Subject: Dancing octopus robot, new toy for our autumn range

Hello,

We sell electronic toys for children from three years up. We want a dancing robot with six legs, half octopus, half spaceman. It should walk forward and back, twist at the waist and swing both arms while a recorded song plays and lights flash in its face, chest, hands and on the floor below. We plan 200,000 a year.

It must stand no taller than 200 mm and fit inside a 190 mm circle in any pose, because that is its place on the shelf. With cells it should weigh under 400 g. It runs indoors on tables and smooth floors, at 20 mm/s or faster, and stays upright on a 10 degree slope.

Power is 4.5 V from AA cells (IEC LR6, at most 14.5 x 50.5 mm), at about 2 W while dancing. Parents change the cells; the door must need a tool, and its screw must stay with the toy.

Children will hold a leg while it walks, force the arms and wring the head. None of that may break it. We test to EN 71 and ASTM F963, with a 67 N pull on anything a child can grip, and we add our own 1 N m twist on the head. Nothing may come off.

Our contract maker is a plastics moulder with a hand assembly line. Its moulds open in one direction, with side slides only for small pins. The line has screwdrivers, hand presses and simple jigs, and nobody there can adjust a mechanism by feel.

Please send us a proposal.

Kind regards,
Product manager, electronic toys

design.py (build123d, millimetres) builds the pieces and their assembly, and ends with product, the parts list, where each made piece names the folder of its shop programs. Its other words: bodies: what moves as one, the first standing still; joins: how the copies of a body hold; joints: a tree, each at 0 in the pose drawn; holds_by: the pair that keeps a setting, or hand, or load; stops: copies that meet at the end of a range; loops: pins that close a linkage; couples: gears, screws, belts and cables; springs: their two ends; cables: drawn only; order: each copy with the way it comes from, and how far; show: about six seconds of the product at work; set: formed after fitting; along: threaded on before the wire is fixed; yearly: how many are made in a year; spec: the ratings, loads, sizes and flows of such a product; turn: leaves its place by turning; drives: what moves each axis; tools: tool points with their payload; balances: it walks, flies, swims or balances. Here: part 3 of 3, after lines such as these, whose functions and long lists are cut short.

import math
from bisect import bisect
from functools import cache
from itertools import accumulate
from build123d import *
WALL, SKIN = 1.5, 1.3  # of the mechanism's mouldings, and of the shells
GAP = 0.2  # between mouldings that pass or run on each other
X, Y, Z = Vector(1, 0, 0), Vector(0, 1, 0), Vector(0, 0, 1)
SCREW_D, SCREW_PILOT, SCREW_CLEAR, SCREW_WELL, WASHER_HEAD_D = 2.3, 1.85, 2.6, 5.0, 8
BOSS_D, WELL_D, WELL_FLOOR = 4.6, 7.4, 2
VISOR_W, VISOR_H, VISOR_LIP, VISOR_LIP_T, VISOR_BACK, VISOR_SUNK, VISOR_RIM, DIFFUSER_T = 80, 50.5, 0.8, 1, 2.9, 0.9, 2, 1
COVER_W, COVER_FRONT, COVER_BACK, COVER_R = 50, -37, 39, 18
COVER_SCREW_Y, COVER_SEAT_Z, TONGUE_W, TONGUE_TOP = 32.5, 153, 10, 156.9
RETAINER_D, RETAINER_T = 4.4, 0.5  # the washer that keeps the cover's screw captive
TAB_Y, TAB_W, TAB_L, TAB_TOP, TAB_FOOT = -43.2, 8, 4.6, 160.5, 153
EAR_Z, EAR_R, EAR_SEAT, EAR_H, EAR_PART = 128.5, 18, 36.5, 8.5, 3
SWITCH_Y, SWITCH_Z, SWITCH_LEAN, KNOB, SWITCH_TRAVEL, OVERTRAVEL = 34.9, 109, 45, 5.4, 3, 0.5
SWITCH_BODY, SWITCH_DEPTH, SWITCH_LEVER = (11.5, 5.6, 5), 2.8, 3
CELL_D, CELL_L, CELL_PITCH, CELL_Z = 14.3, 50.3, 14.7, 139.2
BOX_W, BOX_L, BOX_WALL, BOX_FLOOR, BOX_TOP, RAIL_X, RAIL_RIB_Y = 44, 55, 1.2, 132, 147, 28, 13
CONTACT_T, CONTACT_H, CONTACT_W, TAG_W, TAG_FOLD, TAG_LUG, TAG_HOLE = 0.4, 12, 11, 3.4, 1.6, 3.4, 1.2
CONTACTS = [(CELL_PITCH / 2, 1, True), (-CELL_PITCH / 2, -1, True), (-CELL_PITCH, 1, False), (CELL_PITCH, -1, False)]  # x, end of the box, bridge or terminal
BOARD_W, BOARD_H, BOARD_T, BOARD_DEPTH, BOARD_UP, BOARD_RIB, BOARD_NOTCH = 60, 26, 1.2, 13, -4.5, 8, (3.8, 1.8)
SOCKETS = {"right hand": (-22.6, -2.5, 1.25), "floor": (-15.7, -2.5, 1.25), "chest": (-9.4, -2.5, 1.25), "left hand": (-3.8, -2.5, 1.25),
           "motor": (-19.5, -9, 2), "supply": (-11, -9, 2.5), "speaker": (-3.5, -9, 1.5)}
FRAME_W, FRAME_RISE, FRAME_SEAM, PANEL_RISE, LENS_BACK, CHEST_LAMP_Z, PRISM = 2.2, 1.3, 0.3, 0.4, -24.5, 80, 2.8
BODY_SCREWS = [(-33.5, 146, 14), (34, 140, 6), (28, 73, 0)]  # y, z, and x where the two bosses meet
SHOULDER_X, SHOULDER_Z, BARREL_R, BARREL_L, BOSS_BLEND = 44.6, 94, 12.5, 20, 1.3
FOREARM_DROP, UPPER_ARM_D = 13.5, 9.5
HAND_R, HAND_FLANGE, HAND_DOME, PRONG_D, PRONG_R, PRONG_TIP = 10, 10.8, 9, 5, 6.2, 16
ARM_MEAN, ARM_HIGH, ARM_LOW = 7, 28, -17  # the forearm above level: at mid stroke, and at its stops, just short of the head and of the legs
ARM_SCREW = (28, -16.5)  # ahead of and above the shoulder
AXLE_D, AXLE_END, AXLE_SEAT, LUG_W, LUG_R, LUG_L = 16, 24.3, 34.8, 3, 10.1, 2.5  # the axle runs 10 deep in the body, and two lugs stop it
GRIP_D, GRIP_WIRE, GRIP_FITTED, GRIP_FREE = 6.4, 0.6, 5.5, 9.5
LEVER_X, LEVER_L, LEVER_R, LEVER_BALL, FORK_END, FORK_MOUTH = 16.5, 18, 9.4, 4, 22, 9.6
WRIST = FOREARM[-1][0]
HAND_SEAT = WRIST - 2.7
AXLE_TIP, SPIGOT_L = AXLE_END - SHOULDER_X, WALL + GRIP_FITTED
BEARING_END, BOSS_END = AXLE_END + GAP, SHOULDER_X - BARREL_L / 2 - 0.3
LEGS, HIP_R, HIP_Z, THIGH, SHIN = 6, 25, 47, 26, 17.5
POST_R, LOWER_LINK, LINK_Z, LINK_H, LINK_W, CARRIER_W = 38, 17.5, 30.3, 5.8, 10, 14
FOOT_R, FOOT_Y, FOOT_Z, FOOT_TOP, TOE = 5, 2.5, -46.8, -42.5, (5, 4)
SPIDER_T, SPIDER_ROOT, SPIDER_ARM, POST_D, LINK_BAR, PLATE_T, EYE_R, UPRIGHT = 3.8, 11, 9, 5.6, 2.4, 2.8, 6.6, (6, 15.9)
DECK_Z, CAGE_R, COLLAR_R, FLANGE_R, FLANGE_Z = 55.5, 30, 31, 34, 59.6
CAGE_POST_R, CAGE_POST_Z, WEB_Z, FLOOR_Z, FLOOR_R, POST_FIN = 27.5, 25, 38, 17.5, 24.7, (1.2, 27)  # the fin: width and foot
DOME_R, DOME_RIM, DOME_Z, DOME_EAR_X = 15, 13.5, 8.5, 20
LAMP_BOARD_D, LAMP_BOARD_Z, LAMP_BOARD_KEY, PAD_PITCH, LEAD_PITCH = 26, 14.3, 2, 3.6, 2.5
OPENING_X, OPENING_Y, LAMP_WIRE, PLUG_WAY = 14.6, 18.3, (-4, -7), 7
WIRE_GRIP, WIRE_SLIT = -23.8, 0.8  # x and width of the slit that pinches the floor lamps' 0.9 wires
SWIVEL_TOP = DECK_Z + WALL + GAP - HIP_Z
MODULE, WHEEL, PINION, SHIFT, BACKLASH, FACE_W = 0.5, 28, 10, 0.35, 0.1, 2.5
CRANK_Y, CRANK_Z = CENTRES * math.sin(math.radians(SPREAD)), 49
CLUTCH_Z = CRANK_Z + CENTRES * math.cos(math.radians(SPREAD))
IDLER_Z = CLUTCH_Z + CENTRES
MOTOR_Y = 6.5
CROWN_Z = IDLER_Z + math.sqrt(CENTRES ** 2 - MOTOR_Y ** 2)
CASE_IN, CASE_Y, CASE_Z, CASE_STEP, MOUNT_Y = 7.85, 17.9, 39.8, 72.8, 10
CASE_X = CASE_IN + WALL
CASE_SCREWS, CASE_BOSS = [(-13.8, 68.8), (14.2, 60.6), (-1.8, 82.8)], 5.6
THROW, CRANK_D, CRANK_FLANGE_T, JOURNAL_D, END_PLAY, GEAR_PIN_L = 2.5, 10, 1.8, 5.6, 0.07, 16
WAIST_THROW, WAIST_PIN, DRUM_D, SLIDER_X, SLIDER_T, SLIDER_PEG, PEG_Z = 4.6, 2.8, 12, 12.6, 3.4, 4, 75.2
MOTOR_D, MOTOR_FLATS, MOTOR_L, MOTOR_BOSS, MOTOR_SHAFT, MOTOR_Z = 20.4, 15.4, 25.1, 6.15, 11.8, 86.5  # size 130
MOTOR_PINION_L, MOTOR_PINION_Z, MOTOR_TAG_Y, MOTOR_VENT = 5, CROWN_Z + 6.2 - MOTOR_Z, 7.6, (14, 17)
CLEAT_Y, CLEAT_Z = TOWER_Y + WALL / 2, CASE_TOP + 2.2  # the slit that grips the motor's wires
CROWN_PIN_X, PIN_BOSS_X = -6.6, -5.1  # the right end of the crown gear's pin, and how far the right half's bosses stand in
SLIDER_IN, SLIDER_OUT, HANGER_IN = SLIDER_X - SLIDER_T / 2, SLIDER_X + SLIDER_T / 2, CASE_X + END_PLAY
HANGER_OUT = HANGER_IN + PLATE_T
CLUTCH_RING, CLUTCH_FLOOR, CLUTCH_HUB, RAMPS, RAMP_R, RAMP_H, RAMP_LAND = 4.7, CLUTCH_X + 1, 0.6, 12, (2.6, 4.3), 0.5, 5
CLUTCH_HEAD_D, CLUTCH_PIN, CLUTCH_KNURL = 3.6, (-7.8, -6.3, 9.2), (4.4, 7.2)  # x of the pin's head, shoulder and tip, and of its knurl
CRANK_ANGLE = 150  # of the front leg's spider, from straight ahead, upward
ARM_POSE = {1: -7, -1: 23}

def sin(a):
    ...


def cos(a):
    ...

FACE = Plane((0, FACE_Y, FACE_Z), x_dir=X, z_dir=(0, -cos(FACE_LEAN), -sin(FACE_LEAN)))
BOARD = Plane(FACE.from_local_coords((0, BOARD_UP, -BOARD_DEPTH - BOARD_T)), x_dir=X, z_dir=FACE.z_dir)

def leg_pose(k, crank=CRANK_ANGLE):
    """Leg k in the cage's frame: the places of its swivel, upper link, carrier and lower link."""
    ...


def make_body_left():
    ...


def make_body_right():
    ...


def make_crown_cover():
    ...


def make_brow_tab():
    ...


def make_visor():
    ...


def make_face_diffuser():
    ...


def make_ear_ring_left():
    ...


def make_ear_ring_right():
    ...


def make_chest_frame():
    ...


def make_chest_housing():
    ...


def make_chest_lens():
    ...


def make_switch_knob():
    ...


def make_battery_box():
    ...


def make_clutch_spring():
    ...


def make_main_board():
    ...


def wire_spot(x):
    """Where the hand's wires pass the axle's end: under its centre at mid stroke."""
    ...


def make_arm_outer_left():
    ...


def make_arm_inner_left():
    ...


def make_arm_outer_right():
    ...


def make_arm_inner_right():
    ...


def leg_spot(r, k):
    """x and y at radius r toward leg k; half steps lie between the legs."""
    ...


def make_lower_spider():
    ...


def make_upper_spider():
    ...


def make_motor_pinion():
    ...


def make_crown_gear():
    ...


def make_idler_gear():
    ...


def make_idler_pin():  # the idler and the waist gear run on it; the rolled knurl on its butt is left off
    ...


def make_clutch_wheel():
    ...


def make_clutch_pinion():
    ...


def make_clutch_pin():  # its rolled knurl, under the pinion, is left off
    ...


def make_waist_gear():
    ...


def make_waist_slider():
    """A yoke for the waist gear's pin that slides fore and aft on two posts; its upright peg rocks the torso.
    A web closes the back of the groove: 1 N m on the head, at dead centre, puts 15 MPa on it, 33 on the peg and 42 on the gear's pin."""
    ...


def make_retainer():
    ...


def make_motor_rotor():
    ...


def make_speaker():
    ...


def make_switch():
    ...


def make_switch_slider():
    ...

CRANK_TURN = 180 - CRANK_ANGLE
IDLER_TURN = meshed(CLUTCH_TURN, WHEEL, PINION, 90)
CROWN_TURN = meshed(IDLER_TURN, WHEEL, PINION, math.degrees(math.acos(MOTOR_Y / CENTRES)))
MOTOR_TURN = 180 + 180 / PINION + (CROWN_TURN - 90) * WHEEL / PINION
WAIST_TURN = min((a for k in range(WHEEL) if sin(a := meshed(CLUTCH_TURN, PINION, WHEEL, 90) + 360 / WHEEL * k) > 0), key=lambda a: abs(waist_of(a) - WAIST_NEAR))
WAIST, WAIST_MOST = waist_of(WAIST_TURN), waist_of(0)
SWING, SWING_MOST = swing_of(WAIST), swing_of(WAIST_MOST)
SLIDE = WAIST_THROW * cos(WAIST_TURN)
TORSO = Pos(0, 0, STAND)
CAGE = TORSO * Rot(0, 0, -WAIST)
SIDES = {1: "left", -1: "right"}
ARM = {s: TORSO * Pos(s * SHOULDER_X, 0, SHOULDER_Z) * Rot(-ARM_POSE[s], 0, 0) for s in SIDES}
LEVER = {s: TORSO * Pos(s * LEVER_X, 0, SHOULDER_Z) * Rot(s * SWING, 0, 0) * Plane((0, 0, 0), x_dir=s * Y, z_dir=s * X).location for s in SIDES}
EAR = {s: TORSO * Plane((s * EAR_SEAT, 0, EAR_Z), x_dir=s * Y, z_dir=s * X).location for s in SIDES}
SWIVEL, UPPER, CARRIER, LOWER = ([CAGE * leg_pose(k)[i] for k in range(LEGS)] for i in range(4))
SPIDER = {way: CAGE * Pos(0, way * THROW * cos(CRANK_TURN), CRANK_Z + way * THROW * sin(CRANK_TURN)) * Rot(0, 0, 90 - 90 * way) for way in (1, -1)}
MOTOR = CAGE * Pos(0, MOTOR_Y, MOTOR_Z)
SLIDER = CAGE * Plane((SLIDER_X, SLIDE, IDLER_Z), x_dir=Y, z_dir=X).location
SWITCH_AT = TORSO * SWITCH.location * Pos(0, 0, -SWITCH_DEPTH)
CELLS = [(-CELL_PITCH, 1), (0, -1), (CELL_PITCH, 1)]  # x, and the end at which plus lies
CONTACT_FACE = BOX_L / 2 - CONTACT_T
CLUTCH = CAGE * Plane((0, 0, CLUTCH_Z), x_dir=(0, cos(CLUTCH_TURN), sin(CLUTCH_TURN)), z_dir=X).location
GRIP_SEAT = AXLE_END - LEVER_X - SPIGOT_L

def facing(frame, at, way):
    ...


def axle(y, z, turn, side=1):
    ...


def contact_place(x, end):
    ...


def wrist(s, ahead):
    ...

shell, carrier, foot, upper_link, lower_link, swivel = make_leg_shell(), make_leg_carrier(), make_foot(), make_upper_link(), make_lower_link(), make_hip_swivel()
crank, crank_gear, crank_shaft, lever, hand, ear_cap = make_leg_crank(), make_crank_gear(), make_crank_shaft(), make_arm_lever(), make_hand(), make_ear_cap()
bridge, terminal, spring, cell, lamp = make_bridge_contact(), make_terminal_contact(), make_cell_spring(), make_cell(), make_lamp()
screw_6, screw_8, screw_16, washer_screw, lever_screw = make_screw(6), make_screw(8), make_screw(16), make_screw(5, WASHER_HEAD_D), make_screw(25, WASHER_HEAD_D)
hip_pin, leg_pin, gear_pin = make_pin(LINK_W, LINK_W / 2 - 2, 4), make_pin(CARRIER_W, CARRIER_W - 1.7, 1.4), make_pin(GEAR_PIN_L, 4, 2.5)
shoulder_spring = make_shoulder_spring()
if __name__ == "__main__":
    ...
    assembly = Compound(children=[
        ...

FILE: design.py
        MOTOR * make_motor_rotor(),  # Motor rotor-1
        MOTOR * Pos(0, 0, MOTOR_PINION_Z) * Rot(0, 0, MOTOR_TURN) * make_motor_pinion(),  # Motor pinion-1
        axle(MOTOR_Y, CROWN_Z, CROWN_TURN) * make_crown_gear(),  # Crown gear-1
        axle(0, IDLER_Z, IDLER_TURN) * make_idler_gear(),  # Idler gear-1
        CLUTCH * make_clutch_wheel(),  # Clutch wheel-1
        CLUTCH * make_clutch_pinion(),  # Clutch pinion-1
        CLUTCH * make_clutch_pin(),  # Clutch pin-1
        CLUTCH * Pos(0, 0, CLUTCH_PIN[1]) * make_clutch_spring(),  # Clutch spring-1
        axle(0, IDLER_Z, WAIST_TURN) * make_waist_gear(),  # Waist gear-1
        facing(CAGE, (CROWN_PIN_X, MOTOR_Y, CROWN_Z), X) * gear_pin,  # Gear pin-1
        axle(0, IDLER_Z, 0) * make_idler_pin(),  # Idler pin-1
        *[axle(y, CRANK_Z, CRANK_TURN) * crank_gear for y in (-CRANK_Y, CRANK_Y)],  # Crank gear
        *[axle(y, CRANK_Z, CRANK_TURN) * crank_shaft for y in (-CRANK_Y, CRANK_Y)],  # Crank shaft
        *[axle(y, CRANK_Z, CRANK_TURN + 90 - 90 * s, s) * crank for y in (-CRANK_Y, CRANK_Y) for s in SIDES],  # Leg crank
        SPIDER[1] * make_lower_spider(),  # Lower spider-1
        SPIDER[-1] * make_upper_spider(),  # Upper spider-1
        SLIDER * make_waist_slider(),  # Waist slider-1
        *[place * swivel for place in SWIVEL],  # Hip swivel
        *[place * upper_link for place in UPPER],  # Upper link
        *[place * lower_link for place in LOWER],  # Lower link
        *[place * carrier for place in CARRIER],  # Leg carrier
        *[place * shell for place in CARRIER],  # Leg shell
        *[place * Pos(0, FOOT_Y, FOOT_Z) * foot for place in CARRIER],  # Foot
        *[facing(place, (-LINK_W / 2, 0, 0), X) * hip_pin for place in SWIVEL],  # Hip pin
        *[facing(place, (-CARRIER_W / 2, 0, z), X) * leg_pin for z in (0, -SHIN) for place in CARRIER],  # Leg pin
        *[place * Pos(0, 0, SWIVEL_TOP) * washer_screw for place in SWIVEL],  # Washer screw
        *[facing(place, (0, 0, (-1) ** k * (LINK_H / 2 + 0.1)), (-1) ** k * Z) * washer_screw for k, place in enumerate(LOWER)],  # Washer screw
        *[facing(CAGE, (SLIDER_OUT + 0.1, y, IDLER_Z), X) * washer_screw for y in (-MOUNT_Y, MOUNT_Y)],  # Washer screw
        *[facing(CAGE, (-CASE_X, y, z), -X) * screw_16 for y, z in CASE_SCREWS],  # Gearbox screw
        *[facing(CAGE, (x, 0, FLOOR_Z - SKIN), -Z) * screw_6 for x in (-DOME_EAR_X, DOME_EAR_X)],  # Short screw
        *[facing(CAGE, (*leg_spot(CAGE_POST_R, k + 0.5), CAGE_POST_Z - WELL_FLOOR), -Z) * screw_8 for k in range(LEGS)],  # Screw
        TORSO * make_body_left(),  # Body left-1
        TORSO * make_body_right(),  # Body right-1
        *[facing(TORSO, (x - WELL_FLOOR, y, z), -X) * screw_8 for y, z, x in BODY_SCREWS],  # Screw
        TORSO * make_crown_cover(),  # Crown cover-1
        TORSO * Pos(0, COVER_SCREW_Y, COVER_SEAT_Z + WALL) * screw_8,  # Screw
        TORSO * Pos(0, COVER_SCREW_Y, COVER_SEAT_Z - RETAINER_T - 0.15) * make_retainer(),  # Retaining washer-1
        TORSO * Pos(0, TAB_Y, TAB_FOOT) * make_brow_tab(),  # Brow tab-1
        TORSO * FACE.location * make_visor(),  # Visor-1
        TORSO * FACE.location * Pos(0, 0, DIFFUSER_T - VISOR_BACK) * make_face_diffuser(),  # Face diffuser-1
        EAR[1] * make_ear_ring_left(),  # Ear ring left-1
        EAR[-1] * make_ear_ring_right(),  # Ear ring right-1
        *[EAR[s] * Pos(0, 0, EAR_H - 3) * ear_cap for s in SIDES],  # Ear cap
        TORSO * make_chest_frame(),  # Chest frame-1
        TORSO * make_chest_housing(),  # Chest housing-1
        TORSO * make_chest_lens(),  # Chest lens-1
        facing(TORSO, (0, LENS_BACK + 4, CHEST_LAMP_Z), -Y) * lamp,  # Chest lamp-1
        TORSO * make_battery_box(),  # Battery box-1
        *[contact_place(x, end) * bridge for x, end, bridges in CONTACTS if bridges],  # Bridge contact
        *[contact_place(x, end) * terminal for x, end, bridges in CONTACTS if not bridges],  # Terminal contact
        *[facing(TORSO, (x, -plus * CONTACT_FACE, CELL_Z), plus * Y) * spring for x, plus in CELLS],  # Cell spring
        *[facing(TORSO, (x, plus * (CONTACT_FACE - CELL_L), CELL_Z), plus * Y) * cell for x, plus in CELLS],  # Cell
        TORSO * BOARD.location * make_main_board(),  # Main board-1
        TORSO * Plane((EAR_SEAT - SKIN, 0, EAR_Z), x_dir=-Y, z_dir=-X).location * make_speaker(),  # Speaker-1
        SWITCH_AT * make_switch(),  # Switch-1
        SWITCH_AT * Pos(SWITCH_TRAVEL / 2, 0, 0) * make_switch_slider(),  # Switch slider-1
        SWITCH_AT * Pos(SWITCH_TRAVEL / 2, 0, GAP) * make_switch_knob(),  # Switch knob-1
        ARM[1] * make_arm_outer_left(),  # Arm outer left-1
        ARM[1] * make_arm_inner_left(),  # Arm inner left-1
        ARM[-1] * make_arm_outer_right(),  # Arm outer right-1
        ARM[-1] * make_arm_inner_right(),  # Arm inner right-1
        *[facing(ARM[s], (-s * WELL_FLOOR, -ARM_SCREW[0], ARM_SCREW[1]), -s * X) * screw_8 for s in SIDES],  # Screw
        *[facing(CAGE, (-OPENING_X - 1.75, y, IDLER_Z), -X) * screw_8 for y in (-MOUNT_Y, MOUNT_Y)],  # Screw
        *[wrist(s, HAND_SEAT) * hand for s in SIDES],  # Hand
        *[wrist(s, HAND_SEAT - 2.4) * lamp for s in SIDES],  # Hand lamp
        *[LEVER[s] * lever for s in SIDES],  # Arm lever
        *[LEVER[s] * Pos(0, 0, GRIP_SEAT) * shoulder_spring for s in SIDES],  # Shoulder spring
        *[facing(LEVER[s], (0, 0, GRIP_SEAT), -Z) * lever_screw for s in SIDES],  # Lever screw
    ])


# ---------------------------------------------------------------- the product

def spot(frame, at=(0, 0, 0)):
    return list((frame * Pos(Vector(at))).position)


def aim(frame, way):
    return list(Vector(spot(frame, way)) - frame.position)


def copies(name, *numbers):
    return [f"{name}-{n}" for n in numbers]


def hinge(name, on, moves, frame, at, way, **more):
    return {"name": name, "type": "hinge", "on": on, "moves": moves, "at": spot(frame, at), "axis": aim(frame, way), **more}


def put(names, frame=None, way=None, travel=30):
    return {"put": [names] if isinstance(names, str) else names, **({"from": aim(frame, way), "travel": travel} if frame else {})}


def along(names, frame, *moves):
    return {"put": [names], "path": [aim(frame, move) for move in moves]}


def group(name, first, *steps):
    return {"group": name, "steps": [put(first), *steps]}


def leg_angles(k, crank):
    """Swing and lift of a hip, and the angles of the knee and of the lower link's pin."""
    swivel, upper, carrier, _ = leg_pose(k, crank)
    out = aim(swivel, -Y)
    lift, splay = (math.degrees(math.asin(aim(place, -Y)[2])) for place in (upper, carrier))
    return (math.degrees(math.atan2(out[0], -out[1])) - 360 / LEGS * k + 180) % 360 - 180, lift, splay - lift, -splay


def leg_range(k, i):
    angles = [leg_angles(k, CRANK_ANGLE + a)[i] - leg_angles(k, CRANK_ANGLE)[i] for a in range(0, 360, 10)]
    return [math.floor(min(angles) - 0.5), math.ceil(max(angles) + 0.5)]


def leg_joints(k):
    n = k + 1
    return [hinge(f"hip swing {n}", "cage", f"swivel {n}", SWIVEL[k], (0, 0, SWIVEL_TOP - 3), Z, range=leg_range(k, 0)),
            hinge(f"hip lift {n}", f"swivel {n}", f"thigh {n}", SWIVEL[k], (0, 0, 0), -X, range=leg_range(k, 1)),
            hinge(f"knee {n}", f"thigh {n}", f"leg {n}", CARRIER[k], (0, 0, 0), -X, range=leg_range(k, 2)),
            hinge(f"link pin {n}", f"leg {n}", f"link {n}", CARRIER[k], (0, 0, -SHIN), -X, range=leg_range(k, 3))]


def shoulder_loop(s):
    ball = Vector(spot(LEVER[s], (0, LEVER_L, 0)))
    mean = 0.72 * SWING_MOST
    out, up = math.hypot(LEVER_X, LEVER_L * sin(mean)), LEVER_L * cos(mean)
    return {"between": ["cage", f"{SIDES[s]} lever"], "type": "slot", "at": list(ball), "axis": aim(CAGE, Vector(s * out, 0, up).normalized()), "along": aim(CAGE, Vector(s * up, 0, -out).normalized())}


def slip_joint(s):
    """A hand turns the arm on its lever, from stop to stop."""
    side, n = SIDES[s], 1 + (s < 0)
    return hinge(f"{side} arm slip", f"{side} lever", f"{side} arm", TORSO, (s * (AXLE_END - WALL / 2), 0, SHOULDER_Z), -X,
                 range=[ARM_LOW - ARM_POSE[s], ARM_HIGH - ARM_POSE[s]], holds_by=[f"Arm lever-{n}", f"Arm inner {side}-1"])


def lead(colour, *stops):
    """A stranded wire through stops: body, frame, point and direction."""
    return {"d": 0.9, "finish": f"{colour} plastic", "through": [[body, spot(frame, at), aim(frame, Vector(way).normalized())] for body, frame, at, way in stops]}


def pair(colours, *stops):
    """Two wires side by side; each stop ends with the step from their middle to the first."""
    return [lead(colour, *[(body, frame, Vector(at) + sign * Vector(step), way) for body, frame, at, way, step in stops]) for colour, sign in zip(colours, (1, -1))]


def plug(name):
    """From a socket's pins to the back of its plug."""
    x, y, pitch = SOCKETS[name]
    return [("torso", TORSO * BOARD.location, (x, y, z), -Z, pitch / 2 * X) for z in (0, -4 * pitch)]


def hand_wires(s):
    """The right pair has a loop of 60 in the head, so that it is plugged in while its body half lies open."""
    arm, close = f"{SIDES[s]} arm", 0.5
    loop = [((-20, 8, 126), Y, X), ((-24, 13, 123), (-1, 0, -0.8), Y), ((-28, 8, 120), -Y, -X), ((-25, -12, 118), (0.3, -1, -0.1), -X), ((-21, -19, 112), (0.3, 0, -1), -X)]
    down = [((2, -19, 124.5), (1, 0.3, -0.4), -Y), ((15, -19, 112), (0.3, 0, -1), -X)] if s > 0 else loop
    down += [((s * 16, -13.5, 93), (0, 0.4, -1), -X), ((s * 16, -5.5, 83.5), (s * 0.3, 1, 0), -X)]
    return pair(("yellow", "white"), *plug(f"{SIDES[s]} hand"), *[("torso", TORSO, at, way, close * step) for at, way, step in down],
                *[(arm, ARM[s], wire_spot(s * x), s * X, s * close * Y) for x in (AXLE_TIP - 0.5, AXLE_TIP + 4)],
                (arm, ARM[s], (-s * 4, -3.5, -4.8), (s * 0.8, -0.6, -0.2), close * Vector(0.6, s * 0.8)),
                (arm, ARM[s], (0, -11, -7.6), (0, -1, -0.7), close * X),
                (arm, ARM[s], (0, -27, -10.5), -Y, close * X),
                (arm, ARM[s], (0, 6.4 - HAND_SEAT, -FOREARM_DROP), -Y, LEAD_PITCH / 2 * X))


def switch_tag(x):
    return "torso", SWITCH_AT, (x, 0, -SWITCH_BODY[2] - 3)


TAG_Y, TAG_Z = CONTACT_FACE - TAG_LUG + TAG_W / 2, BOX_FLOOR - BOX_WALL - CONTACT_T
ARM_HOME = {f"{side} arm slip": ARM_MEAN - s * SWING - ARM_POSE[s] for s, side in SIDES.items()}
WHITE, BLACK, GREY, BLUE, NATURAL = "white plastic", "black plastic", "#7d8288 plastic", "clear #35b8e6", "#f1eee2 plastic"
POM = "acetal (POM)"
MADE = {
    "Body left": ("ABS", WHITE), "Body right": ("ABS", WHITE), "Crown cover": ("ABS", WHITE), "Brow tab": ("ABS", WHITE),
    "Visor": ("ABS", BLACK), "Face diffuser": ("PS", "#c9d3da plastic"), "Ear ring left": ("ABS", GREY), "Ear ring right": ("ABS", GREY), "Ear cap": ("ABS", WHITE),
    "Chest frame": ("ABS", "#b4b7bb plastic"), "Chest housing": ("ABS", BLACK), "Chest lens": ("PS", BLUE), "Switch knob": ("ABS", WHITE), "Battery box": ("ABS", WHITE),
    "Bridge contact": ("steel DC01", "nickel"), "Terminal contact": ("steel DC01", "nickel"), "Cell spring": ("spring steel", "nickel"),
    "Shoulder spring": ("spring steel", "steel"), "Clutch spring": ("spring steel", "steel"),
    **{name: ("cold-heading steel C10C", "steel") for name in ("Clutch pin", "Idler pin", "Crank shaft")},
    "Main board": ("FR4", "green"), "Lamp board": ("FR4", "green"),
    "Arm outer left": ("ABS", WHITE), "Arm inner left": ("ABS", WHITE), "Arm outer right": ("ABS", WHITE), "Arm inner right": ("ABS", WHITE),
    "Hand": ("ABS", BLUE), "Arm lever": (POM, NATURAL),  # the hands and the floor dome are of the clear grade, MABS
    "Leg shell": ("ABS", WHITE), "Leg carrier": ("ABS", BLACK), "Foot": ("TPE", "black rubber"), "Upper link": ("ABS", BLACK), "Lower link": ("ABS", BLACK), "Hip swivel": (POM, BLACK),
    "Lower spider": ("PA6-GF30", BLACK), "Upper spider": ("PA6-GF30", BLACK), "Cage top": ("ABS", BLACK), "Cage floor": ("ABS", BLACK), "Floor dome": ("ABS", "clear"),
    "Gearbox left": ("ABS", BLACK), "Gearbox right": ("ABS", BLACK), "Motor pinion": (POM, NATURAL), "Crown gear": (POM, NATURAL), "Idler gear": (POM, NATURAL),
    "Clutch wheel": (POM, NATURAL), "Clutch pinion": (POM, NATURAL), "Crank gear": (POM, NATURAL), "Waist gear": (POM, NATURAL), "Leg crank": (POM, BLACK),
    "Waist slider": (POM, NATURAL),
}
MOTOR_NAME = "brushed DC motor size 130, 4.5 V, 7000 rpm free, 1 mN m at 0.25 A, 3.6 mN m at stall, with knurled shaft and suppression capacitors"
SWITCH_NAME = "slide switch, one pole, two ways, 11.5 x 5.6 x 5, travel 3, 1 A"
STAGE = -WHEEL / PINION
EACH = range(1, LEGS + 1)

product = {
    "name": "Six-legged dancing toy robot",
    "yearly": 200000,
    "pieces": {
        **{name: {"folder": name.lower().replace(" ", "_"), "material": material, "finish": finish, **({"set": True} if name.endswith("contact") else {})} for name, (material, finish) in MADE.items()},
        "Motor": {"bought": MOTOR_NAME, "material": "steel", "finish": "zinc steel", "grams": 12},
        "Motor rotor": {"bought": MOTOR_NAME, "material": "steel", "finish": "steel", "grams": 6},
        "Switch": {"bought": SWITCH_NAME, "material": "steel", "finish": "steel", "grams": 0.7},
        "Switch slider": {"bought": SWITCH_NAME, "material": POM, "finish": BLACK, "grams": 0.1},
        "Speaker": {"bought": "speaker 27 mm, 32 ohm 0.25 W", "material": "steel", "finish": "zinc steel", "grams": 4},
        "Chest lamp": {"bought": "LED 3", "finish": "clear"},
        "Hand lamp": {"bought": "LED 3", "finish": "clear"},
        "Cell": {"bought": "CELL AA", "grams": 23},
        "Gear pin": {"bought": f"steel pin 2 x {GEAR_PIN_L}, with a knurled band", "material": "steel", "finish": "steel", "grams": 0.4},
        "Hip pin": {"bought": f"steel pin 2 x {LINK_W}, knurled in the middle", "material": "steel", "finish": "steel", "grams": 0.25},
        "Leg pin": {"bought": f"steel pin 2 x {CARRIER_W}, knurled at one end", "material": "steel", "finish": "steel", "grams": 0.35},
        "Short screw": {"bought": "TAPPING 2.3x6"},
        "Screw": {"bought": "TAPPING 2.3x8"},
        "Gearbox screw": {"bought": "TAPPING 2.3x16"},
        **{name: {"bought": f"washer-head tapping screw for plastics 2.3 x {length}, head 8", "material": "steel", "finish": "blackened steel", "grams": grams,
                  "threads": [{"male": True, "d": SCREW_D, "pitch": -1, "from": [0, 0, 0], "to": [0, 0, -length]}]} for name, length, grams in (("Washer screw", 5, 0.45), ("Lever screw", 25, 1))},
        "Retaining washer": {"bought": "push-on retaining washer for 2.3 screws, 4.4 x 0.5", "material": "PA6", "finish": NATURAL, "grams": 0.01},
    },

    "bodies": {
        "cage": ["Cage top-1"],
        "torso": [*[f"{name}-1" for name in ("Body left", "Body right", "Crown cover", "Brow tab", "Visor", "Face diffuser", "Ear ring left", "Ear ring right", "Chest frame",
                                             "Chest housing", "Chest lens", "Chest lamp", "Battery box", "Main board", "Speaker", "Switch", "Retaining washer")],
                  *copies("Ear cap", 1, 2), *copies("Bridge contact", 1, 2), *copies("Terminal contact", 1, 2), *copies("Cell spring", 1, 2, 3), *copies("Cell", 1, 2, 3), *copies("Screw", 7, 8, 9, 10)],
        "knob": ["Switch slider-1", "Switch knob-1"],
        **{f"{side} arm": [f"Arm outer {side}-1", f"Arm inner {side}-1", f"Hand-{n}", f"Hand lamp-{n}", f"Shoulder spring-{n}", f"Lever screw-{n}", f"Screw-{10 + n}"] for n, side in enumerate(SIDES.values(), 1)},
        **{f"{side} lever": [f"Arm lever-{n}"] for n, side in enumerate(SIDES.values(), 1)},
        "rotor": ["Motor rotor-1", "Motor pinion-1"],
        "crown": ["Crown gear-1", "Gear pin-1"],
        "idler": ["Idler gear-1"],
        "clutch": ["Clutch wheel-1", "Clutch pinion-1", "Clutch pin-1", "Clutch spring-1"],  # the wheel rides over the ramps only when a leg is held: one body
        "front crank": ["Crank gear-1", "Crank shaft-1", *copies("Leg crank", 1, 2)],
        "rear crank": ["Crank gear-2", "Crank shaft-2", *copies("Leg crank", 3, 4)],
        "waist gear": ["Waist gear-1"],
        "slider": ["Waist slider-1"],
        "lower spider": ["Lower spider-1", *copies("Washer screw", 7, 9, 11)],
        "upper spider": ["Upper spider-1", *copies("Washer screw", 8, 10, 12)],
        **{f"swivel {n}": [f"Hip swivel-{n}", f"Hip pin-{n}", f"Washer screw-{n}"] for n in EACH},
        **{f"thigh {n}": [f"Upper link-{n}"] for n in EACH},
        **{f"leg {n}": [f"Leg carrier-{n}", f"Leg shell-{n}", f"Foot-{n}", *copies("Leg pin", n, n + LEGS)] for n in EACH},
        **{f"link {n}": [f"Lower link-{n}"] for n in EACH},
    },
    "joins": [
        ["Motor pinion-1", "Motor rotor-1", "press"], ["Gear pin-1", "Crown gear-1", "press"], ["Idler pin-1", "Gearbox right-1", "press"], ["Clutch pin-1", "Clutch pinion-1", "press"],
        *[[f"Crank shaft-{n}", part, "press"] for n in (1, 2) for part in (f"Crank gear-{n}", *copies("Leg crank", 2 * n - 1, 2 * n))],
        *[[f"Hip pin-{n}", f"Hip swivel-{n}", "press"] for n in EACH],
        *[[part, f"Leg carrier-{n}", "press"] for n in EACH for part in copies("Leg pin", n, n + LEGS)],
        *[[f"Foot-{n}", f"Leg carrier-{n}", "glue"] for n in EACH],  # moulded on, in a TPE that bonds to ABS
        *[[f"Leg shell-{n}", f"Leg carrier-{n}", "glue"] for n in EACH],
        *[join for n, side in enumerate(SIDES.values(), 1) for join in (
            [f"Ear ring {side}-1", f"Body {side}-1", "glue"], [f"Ear cap-{n}", f"Ear ring {side}-1", "glue"], [f"Hand lamp-{n}", f"Arm outer {side}-1", "glue"])],
        ["Face diffuser-1", "Visor-1", "glue"], ["Speaker-1", "Body left-1", "glue"], ["Chest lamp-1", "Chest housing-1", "glue"], ["Chest lens-1", "Chest housing-1", "glue"], ["Chest frame-1", "Chest housing-1", "glue"],
        ["Switch knob-1", "Switch slider-1", "press"], ["Body right-1", "Body left-1", "press"],
        *[[f"{kind} contact-{n}", "Battery box-1", "stake"] for kind in ("Bridge", "Terminal") for n in (1, 2)],  # their tags are folded over
        ["Cell spring-1", "Bridge contact-2", "solder"], ["Cell spring-2", "Bridge contact-1", "solder"], ["Cell spring-3", "Terminal contact-2", "solder"],
    ],
    "joints": [
        hinge("walk", "cage", "front crank", CAGE, (0, -CRANK_Y, CRANK_Z), X, after=ARM_HOME),
        hinge("rear crank", "cage", "rear crank", CAGE, (0, CRANK_Y, CRANK_Z), X),
        hinge("clutch", "cage", "clutch", CAGE, (0, 0, CLUTCH_Z), X),
        hinge("idler", "cage", "idler", CAGE, (0, 0, IDLER_Z), X),
        hinge("crown", "cage", "crown", CAGE, (0, MOTOR_Y, CROWN_Z), X),
        hinge("rotor", "cage", "rotor", MOTOR, (0, 0, 0), Z),
        hinge("waist gear", "cage", "waist gear", CAGE, (CASE_IN, 0, IDLER_Z), X),
        {"name": "waist slider", "type": "slide", "on": "cage", "moves": "slider", "at": spot(SLIDER), "axis": aim(CAGE, Y), "range": [-WAIST_THROW - SLIDE - 0.1, WAIST_THROW - SLIDE + 0.1]},
        hinge("waist", "cage", "torso", TORSO, (0, 0, FLANGE_Z + WALL / 2), Z, range=[-WAIST_MOST - WAIST - 0.5, WAIST_MOST - WAIST + 0.5]),
        *[hinge(f"{side} shoulder", "torso", f"{side} lever", TORSO, (s * (BEARING_END + 0.8), 0, SHOULDER_Z), s * X, range=[-SWING_MOST - SWING - 0.5, SWING_MOST - SWING + 0.5]) for s, side in SIDES.items()],
        *[slip_joint(s) for s in SIDES],
        hinge("lower spider", "front crank", "lower spider", SPIDER[1], (HANGER_OUT - PLATE_T / 2, -CRANK_Y, 0), X),
        hinge("upper spider", "front crank", "upper spider", SPIDER[-1], (HANGER_OUT - PLATE_T / 2, CRANK_Y, 0), -X),
        *[joint for k in range(LEGS) for joint in leg_joints(k)],
        {"name": "switch", "type": "slide", "on": "torso", "moves": "knob", "at": spot(SWITCH_AT), "axis": [-1, 0, 0], "range": [0, SWITCH_TRAVEL], "holds_by": ["Switch slider-1", "Switch-1"]},
    ],
    "stops": [{"joint": "switch", "at": at, "between": ["Switch slider-1", "Switch-1"]} for at in (0, SWITCH_TRAVEL)]
             + [{"joint": f"{side} arm slip", "at": at - ARM_POSE[s], "between": [f"Arm inner {side}-1", f"Body {side}-1"]} for s, side in SIDES.items() for at in (ARM_LOW, ARM_HIGH)],
    "couples": [
        {"follows": "clutch", "drive": "walk", "ratio": STAGE, "between": ["Clutch pinion-1", "Crank gear-1"]},
        {"follows": "rear crank", "drive": "clutch", "ratio": 1 / STAGE, "between": ["Crank gear-2", "Clutch pinion-1"]},
        {"follows": "waist gear", "drive": "clutch", "ratio": 1 / STAGE, "between": ["Waist gear-1", "Clutch pinion-1"]},
        {"follows": "idler", "drive": "clutch", "ratio": STAGE, "between": ["Idler gear-1", "Clutch wheel-1"]},
        {"follows": "crown", "drive": "idler", "ratio": STAGE, "between": ["Crown gear-1", "Idler gear-1"]},
        {"follows": "rotor", "drive": "crown", "ratio": -STAGE, "between": ["Motor pinion-1", "Crown gear-1"]},
    ],
    "loops": [
        *[{"between": [body, "rear crank"], "at": spot(SPIDER[way], (HANGER_OUT - PLATE_T / 2, way * CRANK_Y, 0)), "axis": aim(CAGE, X)} for way, body in ((1, "lower spider"), (-1, "upper spider"))],
        # a spider's post bears in both ends of its link's bore, which keeps the link level
        *[{"between": [f"link {k + 1}", ("lower spider", "upper spider")[k % 2]], "at": spot(LOWER[k], (0, 0, z)), "axis": [0, 0, 1]} for k in range(LEGS) for z in (-2, 2)],
        {"between": ["slider", "waist gear"], "type": "slot", "at": spot(SLIDER, (0, WAIST_THROW * sin(WAIST_TURN), 0)), "axis": aim(CAGE, X), "along": [0, 0, 1]},
        {"between": ["torso", "slider"], "type": "slot", "at": spot(SLIDER, (0, PEG_Z - IDLER_Z, 0)), "axis": [0, 0, 1], "along": [1, 0, 0]},
        *[shoulder_loop(s) for s in SIDES],
    ],
    # One motor moves everything. At the cranks: 1 mN m x 61.5 x 0.65 rated, at 5050 rpm / 61.5 or 82 rpm. The legs' play leaves 19 of 27 mm a turn, or 26 mm/s.
    # Lifting the weight asks 8 mN m, the eccentrics' friction 6 and the waist 11 even when dry: 25 of the rated 40. The clutch limits the peak.
    "drives": [{"joint": "walk", "by": ["Motor-1", "Motor rotor-1"], "rated": 0.04, "peak": 0.06, "speed": 490}],
    "tools": [{"on": f"Hand-{n}", "at": spot(wrist(s, WRIST + PRONG_TIP)), "payload_kg": 0} for n, s in enumerate(SIDES, 1)],  # the claws grip nothing
    "balances": True,  # it walks: each tripod of feet lifts in turn
    "springs": [{"copy": f"Cell spring-{n}", "from": ["torso", spot(TORSO, (x, -plus * CONTACT_FACE, CELL_Z))], "to": ["torso", spot(TORSO, (x, plus * (CONTACT_FACE - CELL_L), CELL_Z))]}
                for n, (x, plus) in enumerate(CELLS, 1)]
               + [{"copy": "Clutch spring-1", "from": ["clutch", spot(CLUTCH, (0, 0, CLUTCH_PIN[1]))], "to": ["clutch", spot(CLUTCH, (0, 0, CLUTCH_HUB))]}]
               + [{"copy": f"Shoulder spring-{n}", "from": [f"{side} arm", spot(LEVER[s], (0, 0, GRIP_SEAT))], "to": [f"{side} lever", spot(LEVER[s], (0, 0, GRIP_SEAT + GRIP_FITTED))]}
                  for n, (s, side) in enumerate(SIDES.items(), 1)],
    # One rail: 4.5 V from three AA cells, 0.45 A running and 0.9 A as the motor starts, through the slide switch (the only stop; it cuts everything), a resettable fuse and a guard against reversed cells.
    #   cells: socket "supply" (JST XH), red and black wires
    #   motor, 0.25 A, 0.7 A at start: H-bridge Q4 to Q7, socket "motor" (JST PH), red and black pair, slack across the waist and gripped on the gearbox
    #   speaker, 32 ohm, 0.1 A: the speech chip U1 through transistor Q1, socket "speaker" (JST ZH), blue and white pair
    #   chest lamp, 10 mA: transistor Q2, socket "chest" (PicoBlade, 2 ways), green and white pair
    #   hand lamps, 10 mA each: transistor Q2, sockets "left hand" and "right hand" (PicoBlade, 2 ways), yellow and white pairs through the shoulder axles
    #   lamp board, three lamps, 30 mA: transistor Q3, socket "floor" (PicoBlade, 3 ways), orange and black pair, slack across the waist, gripped in the deck and down beside a post
    #   face lamps: transistor Q3, on the main board. There is no brake, encoder or sensor.
    "cables": [
        lead("red", ("torso", TORSO, (-CELL_PITCH, TAG_Y, TAG_Z), -Z), ("torso", TORSO, (-9, 22, 122.5), (1, -0.4, 0)), (*switch_tag(0), Z)),
        lead("red", (*switch_tag(-SWITCH_TRAVEL), -Z), ("torso", TORSO, (-7, 17, 121), (-0.4, -1, 0)), ("torso", TORSO, (-10, -5, 121.5), -Y),
             *[(body, frame, Vector(at) + step, Z) for body, frame, at, _, step in plug("supply")[::-1]]),
        lead("black", ("torso", TORSO, (CELL_PITCH, -TAG_Y, TAG_Z), (0, 1, -0.5)), ("torso", TORSO, (9, -14, 128), (-1, 0.6, 0)), ("torso", TORSO, (-8, -9, 124.5), (-1, 0, -0.3)),
             *[(body, frame, Vector(at) - step, Z) for body, frame, at, _, step in plug("supply")[::-1]]),
        *pair(("red", "black"), *plug("motor"), ("torso", TORSO, (-14, -14, 117), (1, 0, -0.2), -0.5 * Y), ("torso", TORSO, (-5, -14, 115.5), (1, 0.2, 0), -0.5 * Y),
              *[("cage", CAGE, (0, CLEAT_Y + y, CLEAT_Z), Y, 0.48 * X) for y in (-1.5, 0.7)], ("cage", MOTOR, (0, 0, MOTOR_L + 3), (0, 1, -1), MOTOR_TAG_Y * Y)),
        *pair(("blue", "white"), *plug("speaker"), ("torso", TORSO, (4, -14.5, 120.5), (1, 0.4, 0), (0.2, -0.5, 0)), ("torso", TORSO, (21, -7, 120), (1, 0.6, -0.1), (0.4, -0.7, 0)),
              ("torso", TORSO, (EAR_SEAT - SKIN - 3.2, 0, EAR_Z - 10), X, -2 * Y)),
        *pair(("green", "white"), *plug("chest"), ("torso", TORSO, (-6.5, -16.5, 122), (0.2, 0.2, -1), 0.5 * X), ("torso", TORSO, (-4, -17.5, 110), -Z, 0.5 * X),
              ("torso", TORSO, (-1, -11.5, 88), -Z, 0.5 * X), ("torso", TORSO, (0, LENS_BACK + 8, CHEST_LAMP_Z), -Y, LEAD_PITCH / 2 * X)),
        *hand_wires(1), *hand_wires(-1),
        *pair(("orange", "black"), *plug("floor"), ("torso", TORSO, (-16, -17, 122), (0, 0.3, -1), 0.5 * X), ("torso", TORSO, (-12, -17.5, 108), -Z, 0.5 * X),
              ("torso", TORSO, (-13.5, -10, 84), (-0.25, 0.25, -1), 0.5 * X), ("torso", TORSO, (-23, -7, 73), (-0.4, 0.5, -1), 0.5 * X),
              *[("cage", CAGE, (WIRE_GRIP, 0, z), -Z, 0.46 * X) for z in (DECK_Z + 4, DECK_Z - 2)], ("cage", CAGE, (WIRE_GRIP + 0.5, 0, CAGE_POST_Z + 8), -Z, 0.46 * X),
              ("cage", CAGE, (-20, -4.6, FLOOR_Z + 5), (0.5, -0.6, -1), (0.35, 0.35, 0)), ("cage", CAGE, (-11, -14.5, FLOOR_Z + 2.2), (1, -0.4, 0), (0.2, 0.5, 0)),
              ("cage", CAGE, (LAMP_WIRE[0] - 0.5, LAMP_WIRE[1] - 4.2, FLOOR_Z + 2.4), (0.3, 1, 0), -0.7 * X), ("cage", CAGE, (*LAMP_WIRE, LAMP_BOARD_Z + BOARD_T), -Z, -PAD_PITCH / 2 * X)),
    ],
    "order": [
        # gearbox
        put("Gearbox right-1"), put("Idler pin-1", CAGE, X),
        group("crown", "Crown gear-1", put("Gear pin-1", CAGE, -X)), put("@crown", CAGE, X),
        group("motor", ["Motor-1", "Motor rotor-1"], put("Motor pinion-1", CAGE, -Z)), put("@motor", CAGE, X),
        put("Idler gear-1", CAGE, X),
        group("clutch", "Clutch pin-1", *[put(f"Clutch {name}-1", CAGE, X) for name in ("spring", "wheel", "pinion")]), put("@clutch", CAGE, X),
        *[step for n in (1, 2) for step in (group(f"shaft {n}", f"Crank shaft-{n}", put(f"Crank gear-{n}", CAGE, X)), put(f"@shaft {n}", CAGE, X))],
        put("Waist gear-1", CAGE, X), put("Gearbox left-1", CAGE, X), put(copies("Gearbox screw", 1, 2, 3), CAGE, -X),
        # spiders and their links
        put("Upper spider-1", CAGE, -X, 70), put(copies("Leg crank", 2, 4), CAGE, -X),
        along("Lower spider-1", CAGE, 5 * X, -(3 + 2 * THROW * sin(CRANK_ANGLE)) * Z, 70 * X), put(copies("Leg crank", 1, 3), CAGE, X),
        *[step for way, numbers in ((1, (1, 3, 5)), (-1, (2, 4, 6))) for step in (
            put(copies("Lower link", *numbers), CAGE, way * Z, 15), put(copies("Washer screw", *[n + LEGS for n in numbers]), CAGE, way * Z, 15))],
        # cage and legs
        group("cage top", "Cage top-1", *[step for k, n in enumerate(EACH) for step in (
            group(f"hip {n}", f"Hip swivel-{n}", put(f"Upper link-{n}", SWIVEL[k], -Y), put(f"Hip pin-{n}", SWIVEL[k], X)), put(f"@hip {n}", CAGE, -Z, 45))],
            put(copies("Washer screw", *EACH), CAGE, Z)),
        put("@cage top", CAGE, Z, 100), put(copies("Screw", 13, 14), CAGE, -X),
        along("Waist slider-1", CAGE, (SLIDER_T + 0.5) * X, 15 * Z, 30 * X), *[along(screw, CAGE, 8 * X, 20 * Z, 20 * X) for screw in copies("Washer screw", 13, 14)],
        group("floor", "Cage floor-1", put("Lamp board-1", CAGE, -Z), put("Floor dome-1", CAGE, -Z), put(copies("Short screw", 1, 2), CAGE, -Z)),
        put("@floor", CAGE, -Z), put(copies("Screw", *EACH), CAGE, -Z),
        *[step for k, n in enumerate(EACH) for step in (
            group(f"carrier {n}", f"Leg carrier-{n}", put(f"Foot-{n}", CARRIER[k], -Z)), put(f"@carrier {n}", CARRIER[k], -Y), put(copies("Leg pin", n, n + LEGS), CARRIER[k], X, 16))],
        *[put(f"Leg shell-{n}", CARRIER[k], -Y) for k, n in enumerate(EACH)],
        # arms and body halves
        *[group(f"{side} half", f"Body {side}-1",
                group(f"{side} arm", f"Arm outer {side}-1", put([f"Hand-{n}", f"Hand lamp-{n}"], TORSO, -s * X), put(f"Arm inner {side}-1", TORSO, -s * X), put(f"Screw-{10 + n}", TORSO, -s * X)),
                put(f"@{side} arm", TORSO, s * X, 40), *[put(f"{name}-{n}", TORSO, -s * X, 45) for name in ("Arm lever", "Shoulder spring", "Lever screw")],
                *([put("Speaker-1", TORSO, -X, 45)] if s > 0 else [])) for n, (s, side) in enumerate(SIDES.items(), 1)],
        group("battery box", "Battery box-1", *[group(f"contact {n}", plate, put(f"Cell spring-{n}", TORSO, plus * Y)) for n, plate, (_, plus) in zip((1, 2, 3), ("Bridge contact-2", "Bridge contact-1", "Terminal contact-2"), CELLS)],
              *[put(name, TORSO, Z) for name in ("@contact 1", "@contact 2", "@contact 3", "Terminal contact-1")]),
        group("face", "Visor-1", put("Face diffuser-1", FACE.location, -Z)),
        group("chest", "Chest housing-1", put("Chest lens-1", TORSO, -Y), put("Chest frame-1", TORSO, -Y), put("Chest lamp-1", TORSO, Y)),
        group("switch", ["Switch-1", "Switch slider-1"], put("Switch knob-1", SWITCH_AT, Z)),
        put("@battery box", TORSO, Z), put("@left half", TORSO, X, 80),
        *[put(name, TORSO, -X, 90) for name in ("Main board-1", "@face", "Brow tab-1", "@switch", "@chest")],
        put("@right half", TORSO, -X, 80), put(copies("Screw", 7, 8, 9), TORSO, -X, 70),
        *[put(name, TORSO, s * X) for n, (s, side) in enumerate(SIDES.items(), 1) for name in (f"Ear ring {side}-1", f"Ear cap-{n}")],
        put([*copies("Cell", 1, 2, 3), "Retaining washer-1"], TORSO, Z, 45),  # each cell goes in slanted, pressing its spring back, and the washer is pushed on its screw under the cover
        {"put": ["Crown cover-1"], "turn": {"at": spot(TORSO, (0, COVER_FRONT, TONGUE_TOP + 1.5)), "axis": [1, 0, 0], "angle": 25}, "path": [[0, 3, 1.5], [0, 0, 50]]},
        put("Screw-10", TORSO, Z),
    ],
    "show": [{"move": {"switch": SWITCH_TRAVEL, **ARM_HOME}, "seconds": 0.3}, {"light": True, "seconds": 0.2},
             {"move": {"walk": 360}, "seconds": 2.8, "steady": True}, {"move": {"walk": 0}, "seconds": 2.8, "steady": True}],
    "spec": {"grams": 300, "volts": 4.5, "watts": 2, "size": [None, None, 175]},
}
